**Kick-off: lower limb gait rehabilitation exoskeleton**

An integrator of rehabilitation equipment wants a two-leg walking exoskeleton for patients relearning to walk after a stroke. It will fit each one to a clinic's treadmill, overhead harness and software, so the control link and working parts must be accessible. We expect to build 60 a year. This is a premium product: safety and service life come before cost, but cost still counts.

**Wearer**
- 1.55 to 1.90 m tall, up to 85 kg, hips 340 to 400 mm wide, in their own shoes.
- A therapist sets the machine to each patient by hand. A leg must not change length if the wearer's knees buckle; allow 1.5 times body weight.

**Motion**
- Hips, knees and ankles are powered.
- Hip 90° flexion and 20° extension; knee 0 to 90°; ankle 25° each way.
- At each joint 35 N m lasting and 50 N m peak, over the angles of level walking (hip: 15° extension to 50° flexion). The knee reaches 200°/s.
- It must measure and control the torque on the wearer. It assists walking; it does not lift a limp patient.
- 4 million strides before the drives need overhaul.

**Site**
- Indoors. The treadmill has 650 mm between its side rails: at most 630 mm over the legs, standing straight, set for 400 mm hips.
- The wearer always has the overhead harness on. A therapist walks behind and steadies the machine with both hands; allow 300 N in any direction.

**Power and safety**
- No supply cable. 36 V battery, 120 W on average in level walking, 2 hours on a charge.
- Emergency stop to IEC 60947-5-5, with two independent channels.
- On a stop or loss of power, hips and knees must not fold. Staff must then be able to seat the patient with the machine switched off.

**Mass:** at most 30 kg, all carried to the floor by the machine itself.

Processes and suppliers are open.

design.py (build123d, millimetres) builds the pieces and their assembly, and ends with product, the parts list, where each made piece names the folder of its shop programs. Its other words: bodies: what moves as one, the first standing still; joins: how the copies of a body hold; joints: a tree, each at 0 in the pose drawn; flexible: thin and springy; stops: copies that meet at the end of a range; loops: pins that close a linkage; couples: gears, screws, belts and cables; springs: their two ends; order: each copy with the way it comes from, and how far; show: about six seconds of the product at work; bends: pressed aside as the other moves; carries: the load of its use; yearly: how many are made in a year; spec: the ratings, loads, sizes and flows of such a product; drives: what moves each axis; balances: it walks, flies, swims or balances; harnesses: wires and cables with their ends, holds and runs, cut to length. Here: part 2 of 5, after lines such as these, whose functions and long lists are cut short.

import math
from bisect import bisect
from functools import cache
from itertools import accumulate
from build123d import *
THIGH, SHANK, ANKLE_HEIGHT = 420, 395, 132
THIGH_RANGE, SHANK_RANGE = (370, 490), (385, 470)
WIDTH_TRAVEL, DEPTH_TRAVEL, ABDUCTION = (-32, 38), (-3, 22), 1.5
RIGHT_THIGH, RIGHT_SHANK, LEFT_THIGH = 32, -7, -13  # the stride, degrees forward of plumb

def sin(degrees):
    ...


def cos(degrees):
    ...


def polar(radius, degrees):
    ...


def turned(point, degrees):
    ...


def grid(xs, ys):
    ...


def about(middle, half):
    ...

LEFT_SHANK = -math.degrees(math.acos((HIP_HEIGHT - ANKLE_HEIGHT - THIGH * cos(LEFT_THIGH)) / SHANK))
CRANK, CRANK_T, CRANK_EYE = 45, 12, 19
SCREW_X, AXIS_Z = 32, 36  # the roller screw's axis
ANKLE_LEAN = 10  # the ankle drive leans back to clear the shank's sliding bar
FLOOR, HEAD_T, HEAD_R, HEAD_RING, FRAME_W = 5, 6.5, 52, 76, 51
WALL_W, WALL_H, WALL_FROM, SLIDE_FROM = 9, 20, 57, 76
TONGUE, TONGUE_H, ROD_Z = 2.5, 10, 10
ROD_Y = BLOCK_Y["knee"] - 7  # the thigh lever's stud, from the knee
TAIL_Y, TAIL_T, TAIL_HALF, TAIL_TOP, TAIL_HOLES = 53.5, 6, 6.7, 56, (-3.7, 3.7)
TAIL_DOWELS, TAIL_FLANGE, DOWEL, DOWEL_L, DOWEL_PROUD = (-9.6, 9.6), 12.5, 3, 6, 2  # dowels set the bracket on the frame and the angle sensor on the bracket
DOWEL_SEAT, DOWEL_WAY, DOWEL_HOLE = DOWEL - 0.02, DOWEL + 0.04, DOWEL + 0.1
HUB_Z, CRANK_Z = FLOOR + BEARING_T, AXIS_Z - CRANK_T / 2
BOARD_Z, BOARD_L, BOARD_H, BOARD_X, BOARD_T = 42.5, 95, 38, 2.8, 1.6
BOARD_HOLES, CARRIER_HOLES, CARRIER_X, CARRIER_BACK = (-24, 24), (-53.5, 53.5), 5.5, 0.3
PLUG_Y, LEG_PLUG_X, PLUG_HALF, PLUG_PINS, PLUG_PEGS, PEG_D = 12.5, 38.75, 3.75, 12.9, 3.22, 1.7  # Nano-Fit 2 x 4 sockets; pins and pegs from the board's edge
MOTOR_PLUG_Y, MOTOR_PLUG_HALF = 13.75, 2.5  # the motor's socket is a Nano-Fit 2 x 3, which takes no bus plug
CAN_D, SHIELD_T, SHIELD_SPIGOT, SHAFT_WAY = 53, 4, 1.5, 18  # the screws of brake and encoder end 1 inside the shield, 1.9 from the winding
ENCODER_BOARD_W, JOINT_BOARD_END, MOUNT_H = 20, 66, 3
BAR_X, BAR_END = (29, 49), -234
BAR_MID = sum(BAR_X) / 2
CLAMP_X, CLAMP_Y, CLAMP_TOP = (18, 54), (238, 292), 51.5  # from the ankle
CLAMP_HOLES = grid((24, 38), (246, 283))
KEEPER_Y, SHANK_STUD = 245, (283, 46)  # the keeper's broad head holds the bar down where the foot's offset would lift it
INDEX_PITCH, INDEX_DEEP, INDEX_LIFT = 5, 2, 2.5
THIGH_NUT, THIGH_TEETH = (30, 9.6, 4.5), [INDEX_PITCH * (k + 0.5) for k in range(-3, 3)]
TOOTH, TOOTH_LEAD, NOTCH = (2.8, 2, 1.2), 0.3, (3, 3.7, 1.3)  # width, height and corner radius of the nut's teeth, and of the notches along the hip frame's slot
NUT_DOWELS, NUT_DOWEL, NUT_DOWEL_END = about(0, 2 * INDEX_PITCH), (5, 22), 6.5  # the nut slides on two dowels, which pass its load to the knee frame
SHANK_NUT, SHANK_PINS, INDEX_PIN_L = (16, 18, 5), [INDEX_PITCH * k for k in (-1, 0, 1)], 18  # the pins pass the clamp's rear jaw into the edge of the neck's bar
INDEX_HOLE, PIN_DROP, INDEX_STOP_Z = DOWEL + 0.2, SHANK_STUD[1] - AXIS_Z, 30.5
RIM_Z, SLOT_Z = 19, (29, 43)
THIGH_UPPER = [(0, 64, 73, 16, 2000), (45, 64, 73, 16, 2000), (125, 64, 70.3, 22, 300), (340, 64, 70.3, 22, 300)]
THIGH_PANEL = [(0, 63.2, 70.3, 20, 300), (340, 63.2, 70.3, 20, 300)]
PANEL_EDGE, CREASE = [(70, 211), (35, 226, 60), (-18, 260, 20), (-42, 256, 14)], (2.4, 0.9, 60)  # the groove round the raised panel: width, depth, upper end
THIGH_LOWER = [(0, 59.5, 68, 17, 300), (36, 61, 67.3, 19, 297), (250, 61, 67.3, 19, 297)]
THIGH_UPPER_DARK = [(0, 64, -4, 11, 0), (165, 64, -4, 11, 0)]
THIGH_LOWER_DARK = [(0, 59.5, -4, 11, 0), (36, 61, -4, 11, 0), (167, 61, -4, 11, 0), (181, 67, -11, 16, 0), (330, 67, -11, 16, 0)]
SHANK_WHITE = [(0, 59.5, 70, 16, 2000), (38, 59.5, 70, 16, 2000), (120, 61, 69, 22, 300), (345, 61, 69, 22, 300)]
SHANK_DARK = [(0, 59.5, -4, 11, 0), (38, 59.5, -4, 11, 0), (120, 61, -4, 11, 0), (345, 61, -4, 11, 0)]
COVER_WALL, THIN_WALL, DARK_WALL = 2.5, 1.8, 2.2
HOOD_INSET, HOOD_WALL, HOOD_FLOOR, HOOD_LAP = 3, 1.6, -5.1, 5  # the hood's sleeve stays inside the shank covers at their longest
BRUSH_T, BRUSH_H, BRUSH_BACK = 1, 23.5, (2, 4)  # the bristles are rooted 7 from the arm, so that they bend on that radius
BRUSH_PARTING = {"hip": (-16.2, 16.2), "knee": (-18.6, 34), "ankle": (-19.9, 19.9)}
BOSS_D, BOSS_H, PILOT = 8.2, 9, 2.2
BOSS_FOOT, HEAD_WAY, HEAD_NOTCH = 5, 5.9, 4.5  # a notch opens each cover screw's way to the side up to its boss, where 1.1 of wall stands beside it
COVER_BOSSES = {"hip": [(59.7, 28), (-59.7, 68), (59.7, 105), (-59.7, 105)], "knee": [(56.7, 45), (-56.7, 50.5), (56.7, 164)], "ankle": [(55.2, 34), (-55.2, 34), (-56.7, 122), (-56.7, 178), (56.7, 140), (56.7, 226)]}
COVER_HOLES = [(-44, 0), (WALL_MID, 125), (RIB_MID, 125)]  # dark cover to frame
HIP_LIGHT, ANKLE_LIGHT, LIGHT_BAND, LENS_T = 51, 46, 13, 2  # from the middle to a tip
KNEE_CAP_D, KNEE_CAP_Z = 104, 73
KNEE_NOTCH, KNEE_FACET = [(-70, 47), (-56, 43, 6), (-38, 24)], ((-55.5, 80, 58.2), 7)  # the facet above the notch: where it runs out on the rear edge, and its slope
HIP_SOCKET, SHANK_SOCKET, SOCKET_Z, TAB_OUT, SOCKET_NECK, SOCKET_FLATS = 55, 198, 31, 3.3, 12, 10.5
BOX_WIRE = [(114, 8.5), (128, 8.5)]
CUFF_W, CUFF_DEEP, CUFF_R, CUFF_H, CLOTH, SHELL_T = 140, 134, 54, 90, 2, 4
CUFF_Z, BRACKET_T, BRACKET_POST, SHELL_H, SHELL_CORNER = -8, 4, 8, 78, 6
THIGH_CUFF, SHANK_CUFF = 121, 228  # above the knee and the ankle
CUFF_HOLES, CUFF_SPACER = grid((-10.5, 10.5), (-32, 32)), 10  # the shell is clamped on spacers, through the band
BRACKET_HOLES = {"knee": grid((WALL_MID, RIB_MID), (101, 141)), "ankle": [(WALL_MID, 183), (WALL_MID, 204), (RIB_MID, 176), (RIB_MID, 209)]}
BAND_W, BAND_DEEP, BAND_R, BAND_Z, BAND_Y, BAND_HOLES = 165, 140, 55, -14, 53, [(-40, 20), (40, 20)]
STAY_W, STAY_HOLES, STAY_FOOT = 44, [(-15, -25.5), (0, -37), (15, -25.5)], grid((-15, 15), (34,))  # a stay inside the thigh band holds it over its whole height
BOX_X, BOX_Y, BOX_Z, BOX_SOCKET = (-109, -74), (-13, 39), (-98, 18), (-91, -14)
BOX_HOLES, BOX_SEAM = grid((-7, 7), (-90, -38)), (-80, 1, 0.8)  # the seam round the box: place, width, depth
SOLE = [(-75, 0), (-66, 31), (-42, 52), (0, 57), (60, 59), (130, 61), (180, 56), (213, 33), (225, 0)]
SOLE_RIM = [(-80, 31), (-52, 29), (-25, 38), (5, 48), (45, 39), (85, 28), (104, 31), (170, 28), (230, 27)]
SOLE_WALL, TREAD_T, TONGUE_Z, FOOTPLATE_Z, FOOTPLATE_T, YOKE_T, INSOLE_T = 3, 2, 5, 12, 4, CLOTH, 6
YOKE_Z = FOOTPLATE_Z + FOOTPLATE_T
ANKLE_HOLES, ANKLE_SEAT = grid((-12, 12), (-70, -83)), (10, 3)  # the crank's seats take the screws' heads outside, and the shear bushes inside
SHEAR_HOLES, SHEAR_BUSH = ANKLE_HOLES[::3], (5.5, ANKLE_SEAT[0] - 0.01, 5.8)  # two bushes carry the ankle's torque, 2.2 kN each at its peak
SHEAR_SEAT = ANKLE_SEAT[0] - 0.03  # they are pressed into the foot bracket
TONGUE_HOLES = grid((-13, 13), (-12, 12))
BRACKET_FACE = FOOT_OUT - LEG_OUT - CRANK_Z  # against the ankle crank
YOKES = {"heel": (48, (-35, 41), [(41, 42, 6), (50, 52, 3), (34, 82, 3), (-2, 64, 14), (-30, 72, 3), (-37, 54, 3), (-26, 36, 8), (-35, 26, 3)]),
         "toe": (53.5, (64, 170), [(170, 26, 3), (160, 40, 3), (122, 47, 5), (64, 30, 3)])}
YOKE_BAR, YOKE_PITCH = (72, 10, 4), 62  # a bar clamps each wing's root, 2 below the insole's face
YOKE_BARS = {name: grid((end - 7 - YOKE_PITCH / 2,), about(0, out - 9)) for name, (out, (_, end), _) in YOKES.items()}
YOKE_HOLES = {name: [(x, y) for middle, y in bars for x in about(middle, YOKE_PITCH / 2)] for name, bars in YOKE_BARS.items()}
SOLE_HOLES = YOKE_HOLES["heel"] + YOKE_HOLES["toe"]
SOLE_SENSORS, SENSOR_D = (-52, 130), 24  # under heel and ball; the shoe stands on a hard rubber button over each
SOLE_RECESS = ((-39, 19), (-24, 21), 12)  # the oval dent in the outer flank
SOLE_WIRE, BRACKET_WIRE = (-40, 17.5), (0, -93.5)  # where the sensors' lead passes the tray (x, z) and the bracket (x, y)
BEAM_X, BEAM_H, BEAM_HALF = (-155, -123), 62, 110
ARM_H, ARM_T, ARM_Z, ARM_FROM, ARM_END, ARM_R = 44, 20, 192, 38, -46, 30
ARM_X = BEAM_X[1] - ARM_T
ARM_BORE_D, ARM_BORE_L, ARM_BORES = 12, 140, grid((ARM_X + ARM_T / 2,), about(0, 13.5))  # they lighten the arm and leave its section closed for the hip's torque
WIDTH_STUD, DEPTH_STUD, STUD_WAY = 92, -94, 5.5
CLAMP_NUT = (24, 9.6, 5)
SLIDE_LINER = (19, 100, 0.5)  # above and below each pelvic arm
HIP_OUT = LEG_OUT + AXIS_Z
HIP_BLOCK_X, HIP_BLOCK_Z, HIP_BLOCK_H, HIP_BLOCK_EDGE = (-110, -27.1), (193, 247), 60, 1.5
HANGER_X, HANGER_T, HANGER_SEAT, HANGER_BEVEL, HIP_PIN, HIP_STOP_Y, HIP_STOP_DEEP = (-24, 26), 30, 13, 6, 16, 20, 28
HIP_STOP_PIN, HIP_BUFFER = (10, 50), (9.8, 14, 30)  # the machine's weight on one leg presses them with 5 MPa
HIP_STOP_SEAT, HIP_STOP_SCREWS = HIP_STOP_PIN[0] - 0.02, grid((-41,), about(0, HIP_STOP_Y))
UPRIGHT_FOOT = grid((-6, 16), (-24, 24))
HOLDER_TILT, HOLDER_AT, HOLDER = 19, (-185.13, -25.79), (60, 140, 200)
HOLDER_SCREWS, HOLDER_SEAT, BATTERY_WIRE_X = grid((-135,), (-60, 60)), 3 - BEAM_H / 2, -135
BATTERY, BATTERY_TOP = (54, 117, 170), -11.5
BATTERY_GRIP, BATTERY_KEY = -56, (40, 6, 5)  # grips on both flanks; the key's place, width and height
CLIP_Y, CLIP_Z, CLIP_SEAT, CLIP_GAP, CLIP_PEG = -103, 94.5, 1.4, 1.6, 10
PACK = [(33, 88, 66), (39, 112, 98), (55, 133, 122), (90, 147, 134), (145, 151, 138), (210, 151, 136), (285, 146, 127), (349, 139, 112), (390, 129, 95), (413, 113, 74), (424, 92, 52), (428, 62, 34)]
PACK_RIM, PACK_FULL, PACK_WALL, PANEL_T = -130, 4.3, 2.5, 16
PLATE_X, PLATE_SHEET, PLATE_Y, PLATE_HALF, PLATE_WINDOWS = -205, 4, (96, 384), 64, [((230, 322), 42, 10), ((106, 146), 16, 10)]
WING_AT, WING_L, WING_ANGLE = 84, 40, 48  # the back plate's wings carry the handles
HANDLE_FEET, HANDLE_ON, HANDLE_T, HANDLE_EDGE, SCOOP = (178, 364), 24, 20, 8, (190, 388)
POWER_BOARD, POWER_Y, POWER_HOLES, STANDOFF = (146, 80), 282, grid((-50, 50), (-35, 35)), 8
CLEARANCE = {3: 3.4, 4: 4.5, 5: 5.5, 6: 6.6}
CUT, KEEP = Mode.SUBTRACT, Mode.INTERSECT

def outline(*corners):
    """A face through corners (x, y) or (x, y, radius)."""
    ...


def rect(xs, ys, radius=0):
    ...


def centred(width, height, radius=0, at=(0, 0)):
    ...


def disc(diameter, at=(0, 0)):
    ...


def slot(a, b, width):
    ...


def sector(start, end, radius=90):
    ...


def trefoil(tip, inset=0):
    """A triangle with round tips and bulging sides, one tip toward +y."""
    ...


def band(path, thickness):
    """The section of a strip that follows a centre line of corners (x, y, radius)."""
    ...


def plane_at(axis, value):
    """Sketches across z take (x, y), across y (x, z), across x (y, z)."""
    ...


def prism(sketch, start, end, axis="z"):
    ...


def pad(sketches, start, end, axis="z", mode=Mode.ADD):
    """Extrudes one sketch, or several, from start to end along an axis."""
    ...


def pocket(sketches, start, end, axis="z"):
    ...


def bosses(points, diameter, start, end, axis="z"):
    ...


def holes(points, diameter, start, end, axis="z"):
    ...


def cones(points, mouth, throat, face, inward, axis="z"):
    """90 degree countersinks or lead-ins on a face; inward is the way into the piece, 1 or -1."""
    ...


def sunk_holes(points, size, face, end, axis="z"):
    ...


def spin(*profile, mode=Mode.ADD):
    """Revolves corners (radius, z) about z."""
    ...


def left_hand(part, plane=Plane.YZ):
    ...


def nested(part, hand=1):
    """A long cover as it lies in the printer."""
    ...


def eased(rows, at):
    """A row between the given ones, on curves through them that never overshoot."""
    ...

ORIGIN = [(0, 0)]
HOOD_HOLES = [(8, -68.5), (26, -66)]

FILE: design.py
def make_board_carrier():
    with BuildPart() as carrier:
        pad(rect((-58, 58), (WALL_H, WALL_H + 3)), CARRIER_BACK, 10, "x")
        pad(outline((-58, WALL_H), (58, WALL_H), (58, WALL_H + 3), (30, WALL_H + 3, 4), (30, BOARD_Z + 18, 4), (-30, BOARD_Z + 18, 4), (-30, WALL_H + 3, 4), (-58, WALL_H + 3)), CARRIER_BACK, BOARD_X - 0.5, "x")
        sunk_holes(grid(BOARD_HOLES, (BOARD_Z,)), 3, CARRIER_BACK, BOARD_X, "x")
        sunk_holes(grid((CARRIER_X,), CARRIER_HOLES), 3, WALL_H + 3, WALL_H)
    return carrier.part


@cache
def make_right_shank_clamp():
    with BuildPart() as clamp:
        pad(rect(CLAMP_X, CLAMP_Y, 2), FLOOR, CLAMP_TOP)
        pocket(rect((BAR_X[0] - 0.04, BAR_X[1] + 0.04), (0, SHANK)), CRANK_Z, CLAMP_TOP)
        pocket(rect((BAR_X[1] - 6.5, BAR_X[1] + 0.04), (0, SHANK)), CRANK_Z - 6, CRANK_Z)  # the front jaw bends from the root of this relief
        holes([(BAR_MID, KEEPER_Y)], 5, CRANK_Z - 11, CRANK_Z)
        holes(CLAMP_HOLES, 4, FLOOR, FLOOR + 10)
        pocket(rect((CLAMP_X[0] + 3, CLAMP_X[1] - 5), (CLAMP_Y[0] + 13, CLAMP_Y[1] - 14), 4.5), FLOOR, CRANK_Z - 10)  # lightening
        pocket(rect((0, BAR_MID), (0, SHANK_STUD[0] - SHANK_NUT[0] / 2)), CRANK_Z + CRANK_T, CLAMP_TOP)  # the rear jaw rises past the bar only in front of the index nut
        holes([SHANK_STUD], STUD_WAY, *CLAMP_X, "x")
        holes([(SHANK_STUD[0] + y, AXIS_Z) for y in SHANK_PINS], DOWEL_HOLE, CLAMP_X[0], BAR_X[0], "x")
        holes([(SHANK_STUD[0], INDEX_STOP_Z)], 3, CLAMP_X[0], CLAMP_X[0] + 7, "x")
    return clamp.part


def make_left_shank_clamp():
    return left_hand(make_right_shank_clamp())


def make_clamp_nut():
    with BuildPart() as nut:
        pad(centred(*CLAMP_NUT[:2], CLAMP_NUT[1] / 2), 0, CLAMP_NUT[2])
        holes(ORIGIN, 5, 0, CLAMP_NUT[2])
    return nut.part


def make_thigh_index_nut():
    """Teeth up; z = 0 bears on the hip frame's wall"""
    (length, width, thickness), (across, high, radius), edge = THIGH_NUT, TOOTH, -THIGH_NUT[1] / 2
    with BuildPart() as nut:
        pad(centred(length, width, 1), -thickness, 0)
        pad([outline((x - across / 2, edge, radius), (x + across / 2, edge, radius), (x + across / 2, edge + high), (x - across / 2, edge + high)) for x in THIGH_TEETH], 0, INDEX_DEEP)
        chamfer(nut.edges().group_by(Axis.Z)[-1], TOOTH_LEAD)
        holes(ORIGIN, 5, -thickness, 0)
        holes(grid(NUT_DOWELS, (0,)), NUT_DOWEL[0] + 0.1, -thickness, 0)
    return nut.part


def make_shank_index_nut():
    """z = 0 bears on the clamp's rear jaw"""
    width, height, thickness = SHANK_NUT
    with BuildPart() as nut:
        pad(rect(about(0, width / 2), (-PIN_DROP - DOWEL, height - PIN_DROP - DOWEL), 2), -thickness, 0)
        holes(ORIGIN, 5, -thickness, 0)
        holes(grid(SHANK_PINS, (-PIN_DROP,)), DOWEL_SEAT, -thickness, 0)
    return nut.part


# ---------------------------------------------------------------- circuit boards
def make_drive_board():
    with BuildPart() as board:
        pad(centred(BOARD_L, BOARD_H, 1), 0, BOARD_T)
        holes(grid(BOARD_HOLES, (0,)), 3.2, 0, BOARD_T)
        x = BOARD_L / 2 - PLUG_PEGS
        holes(grid((-x, x), about(-PLUG_Y, PLUG_HALF)) + grid((-x,), about(PLUG_Y, PLUG_HALF)), PEG_D, 0, BOARD_T)
        holes(grid((x,), about(MOTOR_PLUG_Y, MOTOR_PLUG_HALF)), PEG_D, 0, BOARD_T)
    return board.part


JOINT_BOARD = [(-ENCODER_BOARD_W / 2, JOINT_BOARD_END, 2), (-ENCODER_BOARD_W / 2, -10, 4), (ENCODER_BOARD_W / 2, -10, 4), (ENCODER_BOARD_W / 2, JOINT_BOARD_END, 2)]
LIGHT_BOARD = [JOINT_BOARD[0], (-ENCODER_BOARD_W / 2, 30, 3), (-30, 18, 8), (-30, -16, 8), (0, -33, 8), (30, -16, 8), (30, 18, 8), (ENCODER_BOARD_W / 2, 30, 3), JOINT_BOARD[-1]]


def joint_board(corners):
    with BuildPart() as board:
        pad(outline(*corners), 0, BOARD_T)
        pad(centred(2 * TAIL_FLANGE + 1, 8, 1.5, (0, TAIL_Y)), 0, BOARD_T)
        fillet([e for e in board.edges().filter_by(Axis.Z) if abs(abs(e.center().X) - ENCODER_BOARD_W / 2) < 0.01 and abs(e.center().Y - TAIL_Y) < 5], 1)
        holes(grid(TAIL_HOLES, (TAIL_Y,)), 3.2, 0, BOARD_T)
        holes(grid(TAIL_DOWELS, (TAIL_Y,)), DOWEL_HOLE, 0, BOARD_T)
    return board.part


def make_encoder_board():
    return joint_board(JOINT_BOARD)


def make_encoder_light_board():
    return joint_board(LIGHT_BOARD)


def make_power_board():
    with BuildPart() as board:
        pad(centred(*POWER_BOARD, 3), 0, BOARD_T)
        holes(POWER_HOLES, 3.2, 0, BOARD_T)
        holes(grid(about(-LEG_PLUG_X, PLUG_HALF) + about(LEG_PLUG_X, PLUG_HALF), (PLUG_PEGS - POWER_BOARD[1] / 2,)), PEG_D, 0, BOARD_T)
    return board.part


def make_thermal_pad():
    with BuildPart() as sheet:
        pad(centred(58, 34, 2), 0, 0.5)
        holes(grid(BOARD_HOLES, (0,)), CLEARANCE[3], 0, 0.5)
    return sheet.part


# ---------------------------------------------------------------- leg covers
def hull_section(row, inset, base, half=False):
    """A cover's section across y, from the base plane over two round edges and a crown."""
    y, width, face, edge, crown = row
    up = math.copysign(1, face - RIM_Z)
    w, r, c, top = width - inset, edge - inset, crown - inset, face - up * inset
    lean = math.degrees(math.asin((w - r) / (c - r))) if crown else 0
    centre = top - up * (r + (c - r) * (1 - cos(lean)))

    def corner(side, angle):
        return (side * (w - r + r * sin(angle)), y, centre + up * r * cos(angle))

    def flank(side):
        return [Edge.make_line((side * w, y, base), corner(side, 90)), Edge.make_three_point_arc(corner(side, 90), corner(side, 45), corner(side, lean))]

    if half:
        middle = (c * sin(lean / 2), y, top - up * c * (1 - cos(lean / 2)))
        roof = Edge.make_three_point_arc(corner(1, lean), middle, (0, y, top)) if crown else Edge.make_line(corner(1, 0), (0, y, top))
        return Wire([*flank(1), roof, Edge.make_line((0, y, top), (0, y, base)), Edge.make_line((0, y, base), (w, y, base))])
    roof = Edge.make_three_point_arc(corner(1, lean), (0, y, top), corner(-1, lean)) if crown else Edge.make_line(corner(1, 0), corner(-1, 0))
    return Wire([*flank(1), roof, *flank(-1)[::-1], Edge.make_line((-w, y, base), (w, y, base))])


def hull(rows, inset=0, base=RIM_Z, round_end=True):
    """A cover's body: round about the joint, then blended from row to row."""
    pieces = [Solid.revolve(Face(hull_section(rows[0], inset, base, True)), 180, -Axis.Z)] if round_end else []
    for a, b in zip(rows, rows[1:]):
        if a[1:] == b[1:]:
            pieces.append(Solid.extrude(Face(hull_section(a, inset, base)), (0, b[0] - a[0], 0)))
            continue
        between = []
        for k in range(1, 6):
            t = k / 6
            s = t * t * (3 - 2 * t)
            between.append((a[0] + (b[0] - a[0]) * t, *(u + (v - u) * s for u, v in zip(a[1:4], b[1:4])), a[4] and 1 / ((1 - s) / a[4] + s / b[4])))
        pieces.append(Solid.make_loft([hull_section(row, inset, base) for row in (a, *between, b)]))
    return pieces[0].fuse(*pieces[1:], tol=1e-4) if pieces[1:] else pieces[0]


def shell(rows, wall):
    add(hull(rows))
    add(hull(rows, wall, RIM_Z - math.copysign(1, rows[0][2] - RIM_Z)), mode=CUT)


def arm_sector(kind):
    """Where the crank's arm leaves the cover; at hip and ankle, and in front of the knee, the arm stops 25 short of the slot's ends."""
    return {"hip": (-223, -22), "knee": (-218, -21), "ankle": (-163, -15)}[kind]


def white_features(kind):
    pocket(sector(*arm_sector(kind)), RIM_Z - 1, SLOT_Z[1])
    bosses(COVER_BOSSES[kind], BOSS_D - 1, RIM_Z, RIM_Z + BOSS_H)
    holes(COVER_BOSSES[kind], PILOT, RIM_Z, RIM_Z + BOSS_H)


def dark_features(kind, rows, sill):
    bottom, lean = rows[0][2], ANKLE_LEAN * (kind == "ankle")
    width = rows[0][1]
    rim = prism(slot((0, 0), (0, 200), 2 * width - 0.2), RIM_Z, sill) - prism(slot((0, 0), (0, 200), 2 * (width - DARK_WALL) + 0.2), RIM_Z, sill)
    add(rim & prism(sector(arm_sector(kind)[0] + (6.4 if kind == "knee" else 0.4), arm_sector(kind)[1] - 0.4), RIM_Z, sill))  # the sill under the crank's arm
    points = [turned(p, lean) for p in COVER_HOLES]
    bosses(points, 9, bottom + 1, 0)
    sunk_holes(points, 3, bottom, 0)
    if kind == "hip":
        bosses(BAND_HOLES, 11, bottom + 1, 0)
        holes(BAND_HOLES, CLEARANCE[4], bottom, 0)
    else:
        holes([turned(p, lean) for p in BRACKET_HOLES[kind]], BRACKET_POST + 0.8, bottom, 0)
        holes([(x, y + (THIGH_CUFF if kind == "knee" else SHANK_CUFF)) for x, y in CUFF_HOLES], 5, bottom, 0)  # for the tips of the cuff's screws
    bosses(COVER_BOSSES[kind], BOSS_D, BOSS_FOOT, RIM_Z)
    holes(COVER_BOSSES[kind], HEAD_WAY, bottom, RIM_Z - 3)
    pocket([slot((x, y), (x + math.copysign(HEAD_WAY, x), y), HEAD_NOTCH) for x, y in COVER_BOSSES[kind]], bottom, BOSS_FOOT)
    holes(COVER_BOSSES[kind], 3.2, RIM_Z - 3, RIM_Z)


def light_seat(tip, face):
    """A recess for the light ring, with a window behind each of its sides."""
    pad(trefoil(tip, -1.2) - trefoil(tip, LIGHT_BAND + 0.65), face - 3.6, face - 2)
    pocket(trefoil(tip, -0.35) - trefoil(tip, LIGHT_BAND + 0.35), face + 0.2 - LENS_T, face + 1)
    window = prism(trefoil(tip, 2.5), face - 5, face) - prism(trefoil(tip, LIGHT_BAND - 2.5), face - 5, face)
    add(window.cut(*[prism(slot((0, 0), polar(tip, a), 5), face - 6, face + 1) for a in (90, 210, 330)]), mode=CUT)


def socket_tab(y, grow=0):
    return outline((y - 11 - grow, RIM_Z - 6), (y + 11 + grow, RIM_Z - 6), (y + 11 + grow, SOCKET_Z + 11 + grow, 11 + grow), (y - 11 - grow, SOCKET_Z + 11 + grow, 11 + grow))


def socket_hole(at, play=0.3):
    """With two flats, which keep a cable socket from turning."""
    return disc(SOCKET_NECK + play, at) & centred(SOCKET_FLATS + play, 2 * SOCKET_NECK, 0, at)


def socket_seat(y, wall_x):
    """A tab on the dark cover that carries a cable socket and laps over the white cover; the flange stands free behind it."""
    out = math.copysign(1, wall_x)
    pad(socket_tab(y), wall_x - out * 2, wall_x + out * TAB_OUT, "x")
    pocket(rect(about(y, 12), (RIM_Z, SOCKET_Z + 12)), wall_x - out * 2, wall_x + out * (TAB_OUT - 3), "x")
    pocket(socket_hole((y, SOCKET_Z)), wall_x, wall_x + out * TAB_OUT, "x")


def brush(kind, hand):
    """A strip brush that closes the crank's slot: it hangs in the white cover at hip and ankle, and stands on the sill at the knee."""
    radius = {"hip": THIGH_UPPER[0][1] - COVER_WALL, "knee": THIGH_LOWER_DARK[0][1] - DARK_WALL + 0.1, "ankle": SHANK_WHITE[0][1] - COVER_WALL}[kind]
    way = 1 if kind == "knee" else -1
    tips = SLOT_Z[way > 0] - way * 0.3
    root, (back_t, back_h) = tips - way * BRUSH_H, BRUSH_BACK
    start, end = arm_sector(kind)
    thigh, shank = (RIGHT_THIGH, RIGHT_SHANK) if hand > 0 else (LEFT_THIGH, LEFT_SHANK)
    with BuildPart() as bristles:
        for thickness, height in ((BRUSH_T, BRUSH_H), (back_t, back_h)):
            pad(slot((0, 0), (0, 200), 2 * radius - back_t + thickness) - slot((0, 0), (0, 200), 2 * radius - back_t - thickness), root, root + way * height)
        pad(sector(start + 6.4 * (kind == "knee"), end), root, tips, mode=KEEP)
        pocket(Rot(0, 0, {"hip": -thigh, "knee": shank - thigh, "ankle": -shank}[kind]) * rect(BRUSH_PARTING[kind], (-90, 0)), *about(AXIS_Z, CRANK_T / 2 + 0.8))  # the bristles part round the arm
    return bristles.part if hand > 0 else left_hand(bristles.part)


@cache
def upper_thigh_cover():
    """Drawn as the hip drive lies: x to the rear, y down the thigh."""
    with BuildPart() as cover:
        add(hull(THIGH_UPPER))
        raised = hull(THIGH_PANEL, round_end=False, base=30).rotate(Axis((0, 110, THIGH_PANEL[0][2] - 0.3), (1, 0, 0)), 0.35).translate((0, 0, 0.5))
        add(raised & prism(outline((70, 40), *PANEL_EDGE, (-41, 40)), 32, 80))
        add(prism(band([*PANEL_EDGE, (-41.4, CREASE[2])], CREASE[0]), 32, 80) - hull(THIGH_UPPER[1:], CREASE[1], round_end=False), mode=CUT)
        add(hull(THIGH_UPPER, COVER_WALL, RIM_Z - 1), mode=CUT)
        pocket(outline((70, 252), (50, 259, 40), (-25, 323, 70), (-70, 335), (-70, 350), (70, 350)), 0, 80)  # the swept edge over the lower cover
        white_features("hip")
        light_seat(HIP_LIGHT, THIGH_UPPER[0][2])
        pocket(socket_tab(HIP_SOCKET, -1.2), 55, 70, "x")
        holes([(-SCREW_X, AXIS_Z)], CAN_D + 1.4, 60, 120, "y")  # the knee's motor slides past the bosses
    return cover.part


def knee_facet(inset):
    tip, slope = KNEE_FACET
    out = Vector(-cos(slope) * cos(45), -sin(slope), cos(slope) * sin(45))
    return Plane(Vector(tip) - out * inset, x_dir=(1, 0, 1), z_dir=out) * prism(rect((-25, 25), (-60, 30)), 0, 20)


@cache
def lower_thigh_cover():
    cap = KNEE_CAP_D / 2
    with BuildPart() as cover:
        add(hull(THIGH_LOWER) - knee_facet(0))
        spin((0, 50), (cap, 50), (cap, KNEE_CAP_Z, 2.5), (0, KNEE_CAP_Z))
        add(hull(THIGH_LOWER, THIN_WALL, RIM_Z - 1) - knee_facet(THIN_WALL - 0.3) - prism(band(KNEE_NOTCH, 2 * THIN_WALL), SLOT_Z[1], 80), mode=CUT)
        notch = outline(*KNEE_NOTCH, (0, 0), polar(90, 236), (-90, -40))  # the neck folds in here
        add(prism(notch, SLOT_Z[1], 80) - prism(disc(KNEE_CAP_D + 0.2), 0, 90), mode=CUT)
        add(prism(disc(KNEE_CAP_D + 0.6) - disc(KNEE_CAP_D - 3), SLOT_Z[1], 62) & prism(sector(144, 240), 0, 80))
        holes(ORIGIN, KNEE_CAP_D - 2 * COVER_WALL, 55, KNEE_CAP_Z - COVER_WALL)
        pocket(outline((-70, 245), (-45, 243, 30), (30, 178, 60), (70, 168), (70, 260), (-70, 260)), 0, 80)
        white_features("knee")
    return cover.part


SHANK_TOP = [(-70, 278), (-36, 296, 60), (-12, 309, 40), (22, 315, 40), (48, 335, 20), (70, 339), (70, 360), (-70, 360)]


@cache
def shank_cover():
    with BuildPart() as cover:
        shell(SHANK_WHITE, COVER_WALL)
        pocket(outline(*SHANK_TOP), 0, 80)
        white_features("ankle")
        light_seat(ANKLE_LIGHT, SHANK_WHITE[0][2])
        pocket(socket_tab(SHANK_SOCKET, -1.2), -70, -55, "x")
        holes([SHANK_STUD], 11, 50, 70, "x")
    return cover.part


@cache
def upper_thigh_liner():
    with BuildPart() as cover:
        shell(THIGH_UPPER_DARK, DARK_WALL)
        dark_features("hip", THIGH_UPPER_DARK, SLOT_Z[0])
        socket_seat(HIP_SOCKET, THIGH_UPPER_DARK[0][1])
        pocket(rect((THIGH_RANGE[0] - ROD_Y - 7, 200), (ROD_Z - 6, 40), 5), -70, -55, "x")  # the thigh lever's sleeve runs here
    return cover.part


@cache
def lower_thigh_liner():
    with BuildPart() as cover:
        shell(THIGH_LOWER_DARK, DARK_WALL)
        end = THIGH_LOWER_DARK[-1]
        add(hull([(end[0] - 2.5, *end[1:]), end], 1, round_end=False) - hull([(300, *THIGH_UPPER_DARK[0][1:]), (340, *THIGH_UPPER_DARK[0][1:])], -0.6, RIM_Z + 1, False))  # lip round the upper liner
        dark_features("knee", THIGH_LOWER_DARK, SLOT_Z[0])
        pad(rect((ROD_Y - 66, ROD_Y + 10), (ROD_Z - 8, ROD_Z + 8), 5), end[1] - 1.5, end[1] + 1, "x")  # bed of the thigh lever
        holes([(ROD_Y, ROD_Z)], 11, 55, 75, "x")
        pocket(slot(*BOX_WIRE, 10), -70, -55, "x")
        pocket(rect((THIGH_RANGE[0] - HIP_SOCKET - 12.5, end[0] + 5), (RIM_Z - 7, RIM_Z + 5), 2), -70, -55, "x")  # the hip cable's tab enters here at the shortest thigh
        holes([(-x, THIGH - y) for x, y in COVER_BOSSES["hip"][2:]], 6.5, end[2], 5)  # the driver reaches the upper cover's screws here
    return cover.part


@cache
def shank_liner():
    with BuildPart() as cover:
        shell(SHANK_DARK, DARK_WALL)
        add(hull([(y, SHANK_DARK[-1][1] + 0.2, HOOD_FLOOR, *SHANK_DARK[-1][3:]) for y in (188, 350)], HOOD_INSET - 0.5, RIM_Z + 1, False), mode=CUT)  # the hood passes under the frame
        pocket(outline(*SHANK_TOP), -10, 30)
        dark_features("ankle", SHANK_DARK, SLOT_Z[0] - 7)
        socket_seat(SHANK_SOCKET, -SHANK_DARK[-1][1])
    return cover.part


def make_right_upper_thigh_cover():
    return nested(upper_thigh_cover())


def make_left_upper_thigh_cover():
    return nested(upper_thigh_cover(), -1)


def make_right_lower_thigh_cover():
    return lower_thigh_cover()


def make_left_lower_thigh_cover():
    return left_hand(lower_thigh_cover())

def make_right_shank_cover():
    return nested(shank_cover())


def make_left_shank_cover():
    return nested(shank_cover(), -1)


def make_right_upper_thigh_liner():
    return upper_thigh_liner()


def make_left_upper_thigh_liner():
    return left_hand(upper_thigh_liner())


def make_right_lower_thigh_liner():
    return nested(lower_thigh_liner())


def make_left_lower_thigh_liner():
    return nested(lower_thigh_liner(), -1)


def make_right_shank_liner():
    return nested(shank_liner())


def make_left_shank_liner():
    return nested(shank_liner(), -1)


def shank_bore(inset):
    """The inside of the two shank covers, as a bar below the knee."""
    _, width, _, *edges = SHANK_DARK[-1]
    white, dark = ([(y, *row) for y in (-210, -20)] for row in (SHANK_WHITE[-1][1:], (width, HOOD_FLOOR, *edges)))
    return hull(white, inset, round_end=False) + hull(dark, inset, round_end=False)


@cache
def make_right_neck_hood():
    top = [(-70, -118), (-44, -89, 20), (-35, -76.5, 6), (16, -60, 30), (44, -46, 5), (52, -53, 4), (70, -57)]  # it clears the thigh until the knee is 3 degrees past its stop
    with BuildPart() as hood:
        add(shank_bore(HOOD_INSET))
        pad(outline(*top, (70, -220), (-70, -220)), -10, 80, mode=KEEP)
        add(shank_bore(HOOD_INSET + HOOD_WALL) & prism(outline(*[(p[0], p[1] - 2.8, *p[2:]) for p in top], (70, -220), (-70, -220)), -10, 80), mode=CUT)
        pocket(outline(*[(p[0], p[1] - SHANK_RANGE[1] - HOOD_LAP, *p[2:]) for p in SHANK_TOP[:6]], (70, -220), (-70, -220)), -10, 80)
        for (y, z), width, wall in ((SHANK_STUD, 11, (45, 70)), ((SHANK_SOCKET, SOCKET_Z), 13, (-70, -45))):  # the lever's sleeve and the cable socket pass here
            pocket(slot((y - SHANK_RANGE[0], z), (-220, z), width), *wall, "x")
        pocket(slot((BAR_MID, KEEPER_Y - SHANK), (BAR_MID, -220), KEEPER[4] + 1), AXIS_Z, 80)  # the keeper screw goes in here
        pad(outline((1, -75, 3), (33, -73, 3), (33, -53), (16, -62.5), (1, -65.8)), CRANK_Z - 4, CRANK_Z)  # lug against the neck
        pocket(rect((-19, BAR_X[1] + 0.6), (-90, -20)), CRANK_Z, CRANK_Z + CRANK_T + 0.6)
        holes(HOOD_HOLES, CLEARANCE[4], 0, CRANK_Z)
        holes(HOOD_HOLES, 8.2, -10, CRANK_Z - 4)
    return hood.part


def make_left_neck_hood():
    return left_hand(make_right_neck_hood())


def light_ring(tip):
    with BuildPart() as ring:
        pad(trefoil(tip), 0, LENS_T)
        pocket(trefoil(tip, LIGHT_BAND), 0, LENS_T)
    return ring.part


def make_hip_light_ring():
    return light_ring(HIP_LIGHT)


def make_ankle_light_ring():
    return light_ring(ANKLE_LIGHT)


# ---------------------------------------------------------------- cuffs: z = 0 is the face on the bracket, paths are (x, z)
def ring_path(width, deep, radius, inset, gap):
    """Round the limb, from one side of an opening on the inner side to the other."""
    w, r = width / 2 - inset, radius - inset
    return [(-gap, inset - deep), (-w, inset - deep, r), (-w, -inset, r), (w, -inset, r), (w, inset - deep, r), (gap, inset - deep)]


CUFF_BAND = ring_path(CUFF_W, CUFF_DEEP, CUFF_R, CLOTH / 2, 13)
THIGH_BAND = ring_path(BAND_W, BAND_DEEP, BAND_R, CLOTH / 2, 0.5)
SHANK_BAND = [(CUFF_BAND[1][0], CUFF_R - CUFF_DEEP - 2), *CUFF_BAND[2:]]  # it ends with the shell behind the calf, and the strap spans the rest
LOOP_ANGLE, LOOP_WIRE, FLAP_ANGLE = 56, 4, 62  # from the inner side, round the rear and the front corner
STRAP_R, STRAP_Z = CUFF_R + CLOTH / 2, -CUFF_DEEP - CLOTH / 2


def strap_end(way, angle):
    """The last two corners of a strap that runs some degrees round the cuff's inner front (1) or rear (-1) corner."""
    run = STRAP_R * sin(angle / 2) / cos(angle / 2)
    x = CUFF_W / 2 - CUFF_R + run
    return [(way * x, STRAP_Z, STRAP_R), (way * (x + (run + 1) * cos(angle)), STRAP_Z + (run + 1) * sin(angle))]


# The thigh cuff's strap laps 161 on the band's front end, so it lets out from 415 to 515 round; the thigh band's laps 225 inside it, for 495 to 660.
# The shank's strap laps 63 as drawn and draws in 100 more: 290 to 390 round inside shell and pad.
CUFF_STRAP = [*strap_end(-1, LOOP_ANGLE + 2)[::-1], (CUFF_W / 2 + CLOTH / 2, STRAP_Z, STRAP_R), (CUFF_W / 2 + CLOTH / 2, -31.2, STRAP_R), (CUFF_W / 2 + CLOTH / 2 - 18, -13.2)]
SHANK_STRAP = [(-CUFF_W / 2 - CLOTH / 2, -CUFF_R), (-CUFF_W / 2 - CLOTH / 2, STRAP_Z, STRAP_R), *strap_end(1, FLAP_ANGLE)]
BAND_STRAP = [(BAND_R - BAND_W / 2, 1.5 * CLOTH - BAND_DEEP), *ring_path(BAND_W, BAND_DEEP, BAND_R, 1.5 * CLOTH, 0)[4:2:-1], (STAY_W / 2 + 1, -1.5 * CLOTH)]


def cuff_lining(inset, end):
    """Behind the limb and along its outer side."""
    w, r = CUFF_W / 2 - inset, CUFF_R - inset
    return [(-w, CUFF_R - CUFF_DEEP), (-w, -inset, r), (end, -inset)]


CUFF_SHELL, CUFF_PAD, PAD_T = cuff_lining(CLOTH + SHELL_T / 2, 16), cuff_lining(CLOTH + SHELL_T + 2.5, 15), 5


def strip(path, thickness, height):
    with BuildPart() as piece:
        pad(band(path, thickness), -height / 2, height / 2, "y")
    return piece.part


def cuff_band(path):
    with BuildPart() as cuff:
        add(strip(path, CLOTH, CUFF_H))
        holes(CUFF_HOLES, CUFF_SPACER + 0.4, -CLOTH, 0)
    return cuff.part


def make_cuff_band():
    return cuff_band(CUFF_BAND)


def make_shank_band():
    return cuff_band(SHANK_BAND)


def make_cuff_shell():
    with BuildPart() as cuff:
        add(strip(CUFF_SHELL, SHELL_T, SHELL_H))
        fillet([e for e in cuff.edges().filter_by(Plane.XZ) if any(math.dist((e.center().X, e.center().Z), end) < 0.01 for end in CUFF_SHELL[::2])], SHELL_CORNER)
        sunk_holes(CUFF_HOLES, 4, -CLOTH - SHELL_T, -CLOTH)
    return cuff.part


def make_cuff_pad():
    return strip(CUFF_PAD, PAD_T, CUFF_H - 6)


def make_cuff_strap():
    return strip(CUFF_STRAP, CLOTH, CUFF_H - 2)


def make_shank_strap():
    return strip(SHANK_STRAP, CLOTH, CUFF_H - 2)


def make_strap_loop():
    with BuildPart() as loop:
        pad(centred(22, CUFF_H + 8, 5, (-5, 0)), 0, LOOP_WIRE)
        pocket(centred(10, CUFF_H, 2, (-7, 0)), 0, LOOP_WIRE)
        fillet(loop.edges().group_by(Axis.Z)[0], 1.5)
    return loop.part


def make_thigh_band():
    with BuildPart() as wrap:
        add(strip(THIGH_BAND, CLOTH, CUFF_H))
        holes(STAY_HOLES, CUFF_SPACER + 0.4, -CLOTH, 0)
        holes(STAY_FOOT, CLEARANCE[4], -CLOTH, 0)
    return wrap.part


def make_band_stay():
    with BuildPart() as stay:
        pad(rect(about(0, STAY_W / 2), (1 - CUFF_H / 2, CUFF_H / 2 - 4), 6), 0, SHELL_T)
        pocket(slot((0, -6), (0, 18), 18), 0, SHELL_T)
        sunk_holes(STAY_HOLES, 4, SHELL_T, 0)
        holes(STAY_FOOT, 4, 0, SHELL_T)
    return stay.part


def make_band_strap():
    return strip(BAND_STRAP, CLOTH, CUFF_H - 4)


def make_band_plate():
    with BuildPart() as plate:
        pad(rect((-48, 48), (8, 33), 8), BAND_Z, THIGH_UPPER_DARK[0][2])
        pocket(rect((-32, 32), (0, 40)), BAND_Z + 6, 0)
        sunk_holes(BAND_HOLES, 4, BAND_Z, 0)
        holes([(x, y + BAND_Y) for x, y in STAY_HOLES], 4, BAND_Z, 0)
    return plate.part


THIGH_BRACKET = [(55, CUFF_Z + BRACKET_T / 2), (BOX_X[1] + BRACKET_T / 2, CUFF_Z + BRACKET_T / 2, 7), (BOX_X[1] + BRACKET_T / 2, BOX_Z[0])]
THIGH_BRACKET_H, BRACKET_WINDOWS = 78, [((-38, 0), 40), ((26, 0), 34)]  # the windows lie between liner and cuff
SHANK_BRACKET = ((-42, 28), (SHANK_CUFF - 54, SHANK_CUFF + 40))


def make_thigh_cuff_bracket():
    with BuildPart() as bracket:
        add(strip(THIGH_BRACKET, BRACKET_T, THIGH_BRACKET_H))
        sunk_holes([(x, y - THIGH_CUFF) for x, y in BRACKET_HOLES["knee"]], 4, CUFF_Z, CUFF_Z + BRACKET_T)
        holes(CUFF_HOLES, 4, CUFF_Z, CUFF_Z + BRACKET_T)
        holes(BOX_HOLES, CLEARANCE[3], BOX_X[1], BOX_X[1] + BRACKET_T, "x")
        for at, diameter in BRACKET_WINDOWS:
            holes([at], diameter, CUFF_Z, CUFF_Z + BRACKET_T)
    return bracket.part


@cache
def make_right_shank_cuff_bracket():
    with BuildPart() as bracket:
        pad(rect(*SHANK_BRACKET, 8), CUFF_Z, CUFF_Z + BRACKET_T)
        sunk_holes([turned(p, ANKLE_LEAN) for p in BRACKET_HOLES["ankle"]], 4, CUFF_Z, CUFF_Z + BRACKET_T)
        holes([(x, y + SHANK_CUFF) for x, y in CUFF_HOLES], 4, CUFF_Z, CUFF_Z + BRACKET_T)
        holes([(-7, SHANK_CUFF + 4)], 34, CUFF_Z, CUFF_Z + BRACKET_T)  # lightening
    return bracket.part


def make_left_shank_cuff_bracket():
    return left_hand(make_right_shank_cuff_bracket())


@cache
def make_right_junction_box():
    low, high = BOX_Y
    with BuildPart() as box:
        pad(rect((BOX_X[0], BOX_X[1] + 8), BOX_Y), *BOX_Z)
        fillet(box.edges(), 6)
        pocket(rect((BOX_X[1], 0), BOX_Y), -120, 40)
        seam, width, depth = BOX_SEAM
        pocket(rect((-60, 60), (-120, 40)) - rect((low + depth, high - depth), (BOX_Z[0] + depth, BOX_Z[1] - depth), 6 - depth), *about(seam, width / 2), "x")
        pocket(rect((low + 3, high - 3), (BOX_Z[0] + 3, BOX_Z[1] - 3), 3), BOX_X[0] + 3, BOX_X[1], "x")
        bosses(BOX_HOLES, 9, BOX_X[0] + 3, BOX_X[1], "x")
        holes(BOX_HOLES, PILOT, BOX_X[1] - 8, BOX_X[1], "x")
        pocket(socket_hole(BOX_SOCKET), low, low + 3, "y")
        pad(rect((low + 1, high - 1), (-3, BOX_Z[1] - 1), 5) - rect((low + 3, high - 3), (-1, BOX_Z[1] - 3), 3), BOX_X[1], -THIGH_LOWER[-1][1] - 0.4, "x")  # duct to the liner
    return box.part


def make_left_junction_box():
    return left_hand(make_right_junction_box())


# ---------------------------------------------------------------- feet
def sole_plan(inset):
    middle, half_length, half_width = (SOLE[0][0] + SOLE[-1][0]) / 2, (SOLE[-1][0] - SOLE[0][0]) / 2, max(y for _, y in SOLE)
    points = SOLE + [(x, -y) for x, y in SOLE[-2:0:-1]]
    return Face(Wire([Edge.make_spline([Vector(middle + (x - middle) * (1 - inset / half_length), y * (1 - inset / half_width)) for x, y in points], periodic=True)]))


def sole_body(inset, bottom):
    return Solid.make_loft([(Plane.XY.offset(z) * sole_plan(inset + flare)).outer_wire() for z, flare in ((bottom, 6), (10, 2.8), (22, 0.6), (36, 0), (52, 0))])


@cache
def make_right_sole_tray():
    with BuildPart() as tray:
        add(sole_body(0, TREAD_T))
        add(sole_body(-1.2, TREAD_T) & prism(outline((-44, 5), (-22, 30, 30), (6, 43, 30), (60, 27, 80), (120, 5)), -70, 70, "y"))  # the raised arch on each flank
        add(sole_body(SOLE_WALL, TONGUE_Z - 0.5), mode=CUT)
        rim = [Vector(*p) for p in SOLE_RIM]
        pocket(Face(Wire([Edge.make_spline(rim), *Wire.make_polygon([rim[-1], (rim[-1].X, 70), (rim[0].X, 70), rim[0]], close=False).edges()])), -70, 70, "y")
        pad([centred(2.5, width, 0, (x, 0)) for x, width in ((-50, 50), (65, 84), (130, 90), (182, 70))], TREAD_T + 1, FOOTPLATE_Z)  # ribs
        bosses(SOLE_HOLES, 8, TREAD_T + 1, FOOTPLATE_Z)
        pocket(rect((-22.4, 22.4), (-70, 21)), TONGUE_Z - 0.4, FOOTPLATE_Z + 0.4)
        holes(SOLE_HOLES, 4, FOOTPLATE_Z - 7, FOOTPLATE_Z)  # heat-set inserts
        add(prism(slot(*SOLE_RECESS), -70, -30, "y") - sole_body(SOLE_WALL / 2, TREAD_T), mode=CUT)
        holes([SOLE_WIRE], 6, -70, -40, "y")
    return tray.part


def make_left_sole_tray():
    return left_hand(make_right_sole_tray(), Plane.XZ)


def make_tread():
    with BuildPart() as tread:
        pad(sole_plan(7), 0, TREAD_T)
    return tread.part


def make_footplate():
    with BuildPart() as plate:
        pad(sole_plan(7), 0, FOOTPLATE_T)
        holes(SOLE_HOLES, CLEARANCE[3], 0, FOOTPLATE_T)
        holes(TONGUE_HOLES, CLEARANCE[5], 0, FOOTPLATE_T)
        pocket([slot((a, y), (b, y), 20) for a, b in ((72, 110), (150, 188)) for y in (-20, 20)], 0, FOOTPLATE_T)
    return plate.part


def make_insole():
    with BuildPart() as insole:
        pad(sole_plan(5), 0, INSOLE_T)
        holes(grid(SOLE_SENSORS, (0,)), SENSOR_D + 0.5, 0, INSOLE_T)
        for name, (out, (start, end), _) in YOKES.items():
            for x, y in YOKE_BARS[name]:
                side = math.copysign(1, y)
                pocket(rect((start - 2, end + 2), (side * (out - 4.5), side * 70), 2), 0, INSOLE_T)
                pocket(rect(about(x, YOKE_BAR[0] / 2 + 0.5), (y - side * (YOKE_BAR[1] / 2 + 0.5), side * 70), 2), 0, INSOLE_T)
    return insole.part


def make_sensor_button():
    return puck(SENSOR_D, INSOLE_T)


def yoke_path(name, side):
    """Across the foot (y, z): from beside the front sensor or its lead, under the insole and up."""
    out, floor = side * (YOKES[name][0] - CLOTH / 2), YOKE_Z + CLOTH / 2
    return [(side * (3 if name == "heel" else SENSOR_D / 2 + 1), floor), (out, floor, 1.5 * CLOTH), (out, 90)]


def yoke_profile(name):
    _, (start, end), edge = YOKES[name]
    return outline((start, 10), (end, 10), *edge)


def yoke(name, side):
    with BuildPart() as wing:
        pad(band(yoke_path(name, side), CLOTH), -80, 200, "x")
        pad(yoke_profile(name), -60, 60, "y", KEEP)
        holes(YOKE_HOLES[name], CLEARANCE[3], YOKE_Z, YOKE_Z + CLOTH)
        holes(TONGUE_HOLES, 10.5, YOKE_Z, YOKE_Z + CLOTH)
    return wing.part


def make_right_heel_yoke():
    return yoke("heel", -1)


def make_left_heel_yoke():
    return yoke("heel", 1)


def make_right_toe_yoke():
    return yoke("toe", -1)


def make_left_toe_yoke():
    return yoke("toe", 1)


def make_yoke_bar():
    with BuildPart() as bar:
        pad(centred(*YOKE_BAR[:2], 2), 0, YOKE_BAR[2])
        sunk_holes(grid(about(0, YOKE_PITCH / 2), (0,)), 3, YOKE_BAR[2], 0)
    return bar.part


# Yoke, height, corner radius, width, where its ends lie on the yoke (x, z), and its lean from the upright toward the toes.
FOOT_STRAPS = {"Heel": ("heel", 66, 36, 20, (-6, 54), -70), "Instep": ("heel", 82, 32, 34, (14, 56), 62), "Toe": ("toe", 34, 15, 34, (152, 33), -18)}
BUCKLE_L, BUCKLE_BASE = 30, 2


def strap_path(name, buckled=False):
    """The heel strap is one arch. Over instep and toes a short strap carries the buckle, and a long one runs through it and ends in a free tail."""
    wing, height, radius = FOOT_STRAPS[name][:3]
    w, lift = YOKES[wing][0] + CLOTH / 2, CLOTH + BUCKLE_BASE
    if name == "Heel":
        return [(-w, 0), (-w, height, radius), (w, height, radius), (w, 0)]
    if buckled:
        return [(w, 0), (w, height, radius), (-BUCKLE_L / 2, height)]
    return [(-w, 0), (-w, height + lift, radius), (w + CLOTH + 0.5, height + lift, radius + CLOTH + 0.5), (w + CLOTH + 0.5, height - radius - 1)]


def foot_strap(name, buckled=False):
    return strip(strap_path(name, buckled), CLOTH, FOOT_STRAPS[name][3])


def make_heel_strap():
    return foot_strap("Heel")


def make_instep_strap():
    return foot_strap("Instep")


def make_instep_buckle_strap():
    return foot_strap("Instep", True)


def make_toe_strap():
    return foot_strap("Toe")


def make_toe_buckle_strap():
    return foot_strap("Toe", True)


def make_foot_bracket():
    face, web = BRACKET_FACE, 4
    with BuildPart() as bracket:
        pad(outline((face, TONGUE_Z, 3), (20, TONGUE_Z), (20, FOOTPLATE_Z), (-62, FOOTPLATE_Z, 4.5), (-62, 30, 6), (face + 12, 48, 8), (face + 12, 70, 3), (face, 70)), -22, 22, "x")
        for side in (1, -1):
            pocket(outline((face + 3.5, 11, 4.5), (-68, 11, 4.5), (-68, 27, 4.5), (face + 3.5, 45, 4.5)), side * web, side * 22, "x")
        holes([(x, y + ANKLE_HEIGHT) for x, y in ANKLE_HOLES], 5, face, face + 16, "y")
        holes([(x, y + ANKLE_HEIGHT) for x, y in SHEAR_HOLES], SHEAR_SEAT, face, face + ANKLE_SEAT[1], "y")
        holes(TONGUE_HOLES, 5, TONGUE_Z, FOOTPLATE_Z)
        holes([BRACKET_WIRE], 5.5, 34, 70)
        holes([(BRACKET_WIRE[1] + 3.6, 34)], 8, -web, web, "x")
        add(Solid.make_cone(2.75, 0, 1.65, Plane((*BRACKET_WIRE, 34), z_dir=(0, 0, -1))), mode=CUT)
    return bracket.part


def make_shear_bush():
    bore, outside, length = SHEAR_BUSH
    with BuildPart() as bush:
        bosses(ORIGIN, outside, 0, length)
        chamfer(bush.edges().group_by(Axis.Z)[-1], 0.3)
        holes(ORIGIN, bore, 0, length)
    return bush.part


# ---------------------------------------------------------------- pelvis
def make_pelvic_beam():
    with BuildPart() as beam:
        pad(centred(BEAM_H, 2 * BEAM_HALF, 3), *BEAM_X, "x")
        pocket(centred(ARM_H + 2 * SLIDE_LINER[2] + 0.1, 3 * BEAM_HALF), ARM_X, BEAM_X[1], "x")
        holes(grid((0,), (-WIDTH_STUD, WIDTH_STUD)), STUD_WAY, BEAM_X[0], ARM_X, "x")
        pocket([rect((-16, 16), (side * 33, side * 82), 6.5) for side in (1, -1)] + [rect((-16, 16), (-15, 15), 6.5)], BEAM_X[0] + 4, ARM_X, "x")  # lightening
        holes(UPRIGHT_FOOT, 6, BEAM_X[0], ARM_X, "x")
        holes(HOLDER_SCREWS, CLEARANCE[5], -BEAM_H / 2, BEAM_H / 2, "y")
        holes(HOLDER_SCREWS, 9, HOLDER_SEAT, BEAM_H / 2, "y")
        holes([(BATTERY_WIRE_X, 0)], 13, -BEAM_H / 2, BEAM_H / 2, "y")  # battery lead
    return beam.part


def make_pelvic_arm():
    """The same piece serves both sides, turned over."""
    half, (nut_l, nut_w, nut_t) = ARM_H / 2, CLAMP_NUT
    across = [WIDTH_STUD - t for t in WIDTH_TRAVEL[::-1]]
    along = [DEPTH_STUD + t for t in DEPTH_TRAVEL]
    with BuildPart() as arm:
        pad(outline((ARM_X, ARM_FROM), (ARM_X, ARM_Z + ARM_T, ARM_R), (ARM_END, ARM_Z + ARM_T, 1.5), (ARM_END, ARM_Z, 1.5), (BEAM_X[1], ARM_Z, ARM_R - ARM_T), (BEAM_X[1], ARM_FROM)), -half, half, "y")
        pocket(slot((0, across[0] + 0.25), (0, across[1] - 0.25), STUD_WAY), ARM_X, BEAM_X[1], "x")
        pocket(slot((0, ARM_FROM), (0, across[1] + nut_l / 2), nut_w + 0.4), BEAM_X[1] - nut_t - 0.5, BEAM_X[1], "x")
        pocket(rect((-8, 8), (across[0] - 8, across[1] + 16), 4.5), ARM_X, ARM_X + 4, "x")
        holes(ARM_BORES, ARM_BORE_D, ARM_FROM, ARM_FROM + ARM_BORE_L)
        pocket(slot((along[0] + 0.25, ARM_Z + ARM_T / 2), (along[1] - 0.25, ARM_Z + ARM_T / 2), STUD_WAY), -half, half, "y")
        for side in (1, -1):
            pocket(slot((along[0] - nut_l / 2 + 4, ARM_Z + ARM_T / 2), (along[1] + nut_l / 2 - 4, ARM_Z + ARM_T / 2), nut_w + 0.4), side * half, side * (half - nut_t - 0.5), "y")
    return arm.part


def make_hip_block():
    with BuildPart() as block:
        pad(rect(HIP_BLOCK_X, about(0, HIP_BLOCK_H / 2), 3), *HIP_BLOCK_Z)
        pocket(rect((-200, 0), about(0, ARM_H / 2 + 0.05)), HIP_BLOCK_Z[0], ARM_Z + ARM_T)
        holes([(DEPTH_STUD, ARM_Z + ARM_T / 2)], STUD_WAY, -HIP_BLOCK_H / 2, HIP_BLOCK_H / 2, "y")
        holes([(0, HIP_OUT)], HIP_PIN, HANGER_SEAT + 1.1 - 60, HIP_BLOCK_X[1], "x")
        cones([(0, HIP_OUT)], HIP_PIN + 1, HIP_PIN, HIP_BLOCK_X[1], -1, "x")
        holes([(0, HIP_OUT)], 12, HIP_BLOCK_X[1] - 43, HIP_BLOCK_X[1], "x")
        holes(grid((-HIP_STOP_Y, HIP_STOP_Y), (HIP_OUT,)), HIP_STOP_SEAT, HIP_BLOCK_X[1] + HIP_BUFFER[2] - HIP_STOP_PIN[1] - 0.5, HIP_BLOCK_X[1], "x")
        holes(HIP_STOP_SCREWS, 4, HIP_OUT, HIP_BLOCK_Z[1])
        pocket(rect((HIP_BLOCK_X[1] - 7, 0), (-20, 20), 4.5), HIP_BLOCK_Z[1] - 4, HIP_BLOCK_Z[1])
        chamfer(block.faces().sort_by(Axis.Z)[-1].outer_wire().edges(), HIP_BLOCK_EDGE)
        pocket(rect((HIP_BLOCK_X[0] + 4, -75), (-21.5, 21.5), 6.5), ARM_Z + ARM_T, HIP_BLOCK_Z[1] - 4)  # lightening
        pocket(rect((-90, HIP_BLOCK_X[1] - 5), (-15, 15), 6.5), ARM_Z + ARM_T, ARM_Z + ARM_T + 7)
    return block.part


HOLDER_PLACE = Pos(*HOLDER_AT) * Rot(0, 0, -HOLDER_TILT)
DOCK_Y, DOCK_HALF = (-26, -12), 12  # the battery slides onto this connector


def make_battery_holder():
    """Drawn square; it hangs tilted under the beam."""
    deep, high, wide = HOLDER
    to_holder = HOLDER_PLACE.inverse()
    sole, (key_z, key_w, key_h) = BATTERY_TOP - BATTERY[1], BATTERY_KEY
    with BuildPart() as holder:
        pad(outline((0, 30), (0, -high, 4), (deep, -high, 14), (deep, 30)), -wide / 2, wide / 2)
        fillet(holder.edges().filter_by(Plane.XY).filter_by_position(Axis.Y, -200, 29), 3.5)
        add(to_holder * prism(rect((-250, 0), (-BEAM_H / 2, 60)), -wide, wide), mode=CUT)
        bay = [plane_at("x", x) * rect((sole - wider, BATTERY_TOP + 0.6 + wider), about(0, BATTERY[2] / 2 + 0.4 + wider), 3 + wider) for x, wider in ((0, 2.6), (2, 0.6), (BATTERY[0] - 8, 0), (BATTERY[0], 0))]
        loft(bay, ruled=True, mode=CUT)  # led in and drafted
        pad(outline((1, sole - 3), (BATTERY[0], sole - 3), (BATTERY[0], sole + key_h), (3, sole + key_h), (1, sole + key_h - 1)), *about(key_z, key_w / 2))  # the pack enters one way only
        pocket(rect((-104, -30), (-72, 72), 10), 0, deep, "x")
        pocket(rect((DOCK_Y[0], DOCK_Y[1] + 0.5), about(0, DOCK_HALF + 0.25)), 0, deep, "x")
        pocket(rect((deep - 16, deep), (-7, 7)), DOCK_Y[1], 30, "y")
        for side in (1, -1):
            pocket(outline((10, -8, 3), (10, -116, 3), (24, -116, 3), (36, -8, 3)), side * wide / 2, side * (wide / 2 - 3))
            pocket(rect((-10, 20), about(BATTERY_GRIP, 15), 8), side * wide / 2, side * BATTERY[2] / 2)  # a finger reaches each of the battery's grips here
            pocket([rect((12, BATTERY[0] - 3), ys, 3) for ys in ((-114, -78), (-36, -14))], side * BATTERY[2] / 2, side * (wide / 2 - 6))  # lightening
        add([to_holder * prism(disc(6, p), -BEAM_H / 2 - 9.5, 0, "y") for p in HOLDER_SCREWS], mode=CUT)  # heat-set inserts
        holes(grid((CLIP_Y,), about(0, CLIP_Z)), 4, 0, 7, "x")  # heat-set inserts
        bosses([(CLIP_Y + side * CLIP_PEG, side * CLIP_Z) for side in (1, -1)], 3, -1.5, 0, "x")  # the clips' stops
        pocket(rect((-10, 20), (-15, 15), 6), -high, sole, "y")
    return holder.part


def make_battery_clip():
    with BuildPart() as clip:
        pad(rect((-17, 6.5), (-22, 22), 4), 0, 4)
        chamfer(clip.edges().group_by(Axis.Z)[-1], 1)
        holes(ORIGIN, 4.4, 0, 4)
        holes(ORIGIN, 9.5, CLIP_SEAT, 4)
        with BuildSketch():  # half a turn on the holder's peg
            SlotArc(Edge.make_three_point_arc(*[polar(CLIP_PEG, a) for a in (91.5, 180, 268.5)]), 3.6)
        extrude(amount=2, mode=CUT)
    return clip.part


WAIST_PAD, WAIST_Y, WAIST_T = [(BEAM_X[1] + 4, 140), (BEAM_X[1] + 4, ARM_Z - 4, 14), (2, ARM_Z - 4)], (-42, 35), 8


def flat_pad(width, height, thickness, radius):
    with BuildPart() as foam:
        pad(centred(width, height, radius), 0, thickness)
    return foam.part


def make_hip_pad():
    return strip(WAIST_PAD, WAIST_T, WAIST_Y[1] - WAIST_Y[0])


def make_waist_pad():
    return flat_pad(210, 72, WAIST_T, 6)


def make_sacral_pad():
    return flat_pad(190, 112, 10, 14)


def make_back_pad():
    return flat_pad(190, 230, 6, 30)


# ---------------------------------------------------------------- backpack
def pack_rows(inset, count=30):
    """The backpack's rows at even steps along its outline."""
    run = [0, *accumulate(math.dist(a, b) for a, b in zip(PACK, PACK[1:]))]
    middle, half = (PACK[0][0] + PACK[-1][0]) / 2, (PACK[-1][0] - PACK[0][0]) / 2
    rows = [eased([(s, *row) for s, row in zip(run, PACK)], run[-1] * k / (count - 1)) for k in range(count)]
    return [(middle + (y - middle) * (1 - inset / half), w - inset, d - inset) for y, w, d in rows]


def pack_section(y, width, depth, rim):
    """Half a full ellipse behind the rim."""
    fine = [Vector(rim - (depth + rim - PACK_RIM) * abs(sin(k / 2)) ** (2 / PACK_FULL) * (0 < k < 360), y, width * math.copysign(abs(cos(k / 2)) ** (2 / PACK_FULL), cos(k / 2))) for k in range(361)]
    run = [0, *accumulate((b - a).length for a, b in zip(fine, fine[1:]))]
    spots = [(bisect(run, run[-1] * k / 16) - 1, run[-1] * k / 16) for k in range(1, 16)]
    points = [fine[0], *(fine[i] + (fine[i + 1] - fine[i]) * ((s - run[i]) / (run[i + 1] - run[i])) for i, s in spots), fine[-1]]
    ways = [Vector(way * run[-1] / 16, 0, 0) for way in (-1, 1)]
    return Wire([Edge.make_spline(points, ways, parameters=list(range(17)), scale=False), Edge.make_line(points[-1], points[0])])


@cache
def pack_body(inset=0):
    return Solid.make_loft([pack_section(*row, PACK_RIM + inset / 2) for row in pack_rows(inset)])


def pack_back(y):
    """Where the middle of the backpack's back lies at a height."""
    return PACK_RIM - eased(PACK, y)[1]


def handle_place(side):
    """A handle's coordinates: x out from its wing of the back plate, y up."""
    along, out = Vector(sin(WING_ANGLE), 0, side * cos(WING_ANGLE)), Vector(-cos(WING_ANGLE), 0, side * sin(WING_ANGLE))
    origin = Vector(PLATE_X + PLATE_SHEET / 2, 0, side * WING_AT) + along * HANDLE_ON + out * (PLATE_SHEET / 2)
    return Plane(origin, x_dir=out, z_dir=out.cross(Vector(0, 1, 0))).location


def handle_profile():
    """Seen from the side, with the feet running on past their faces."""
    low, high = HANDLE_FEET
    return outline((-30, low - 16, 9), (51, low - 16, 30), (86, low + 24, 30), (87, 285, 500), (75, high + 2, 20), (41, high + 11, 60), (-30, high + 11, 9),
                   (-30, high - 11, 9), (37, high - 11, 30), (57, high - 17, 9), (66, 285, 480), (65, low + 34, 14), (48, low + 16, 14), (-30, low + 16, 9))
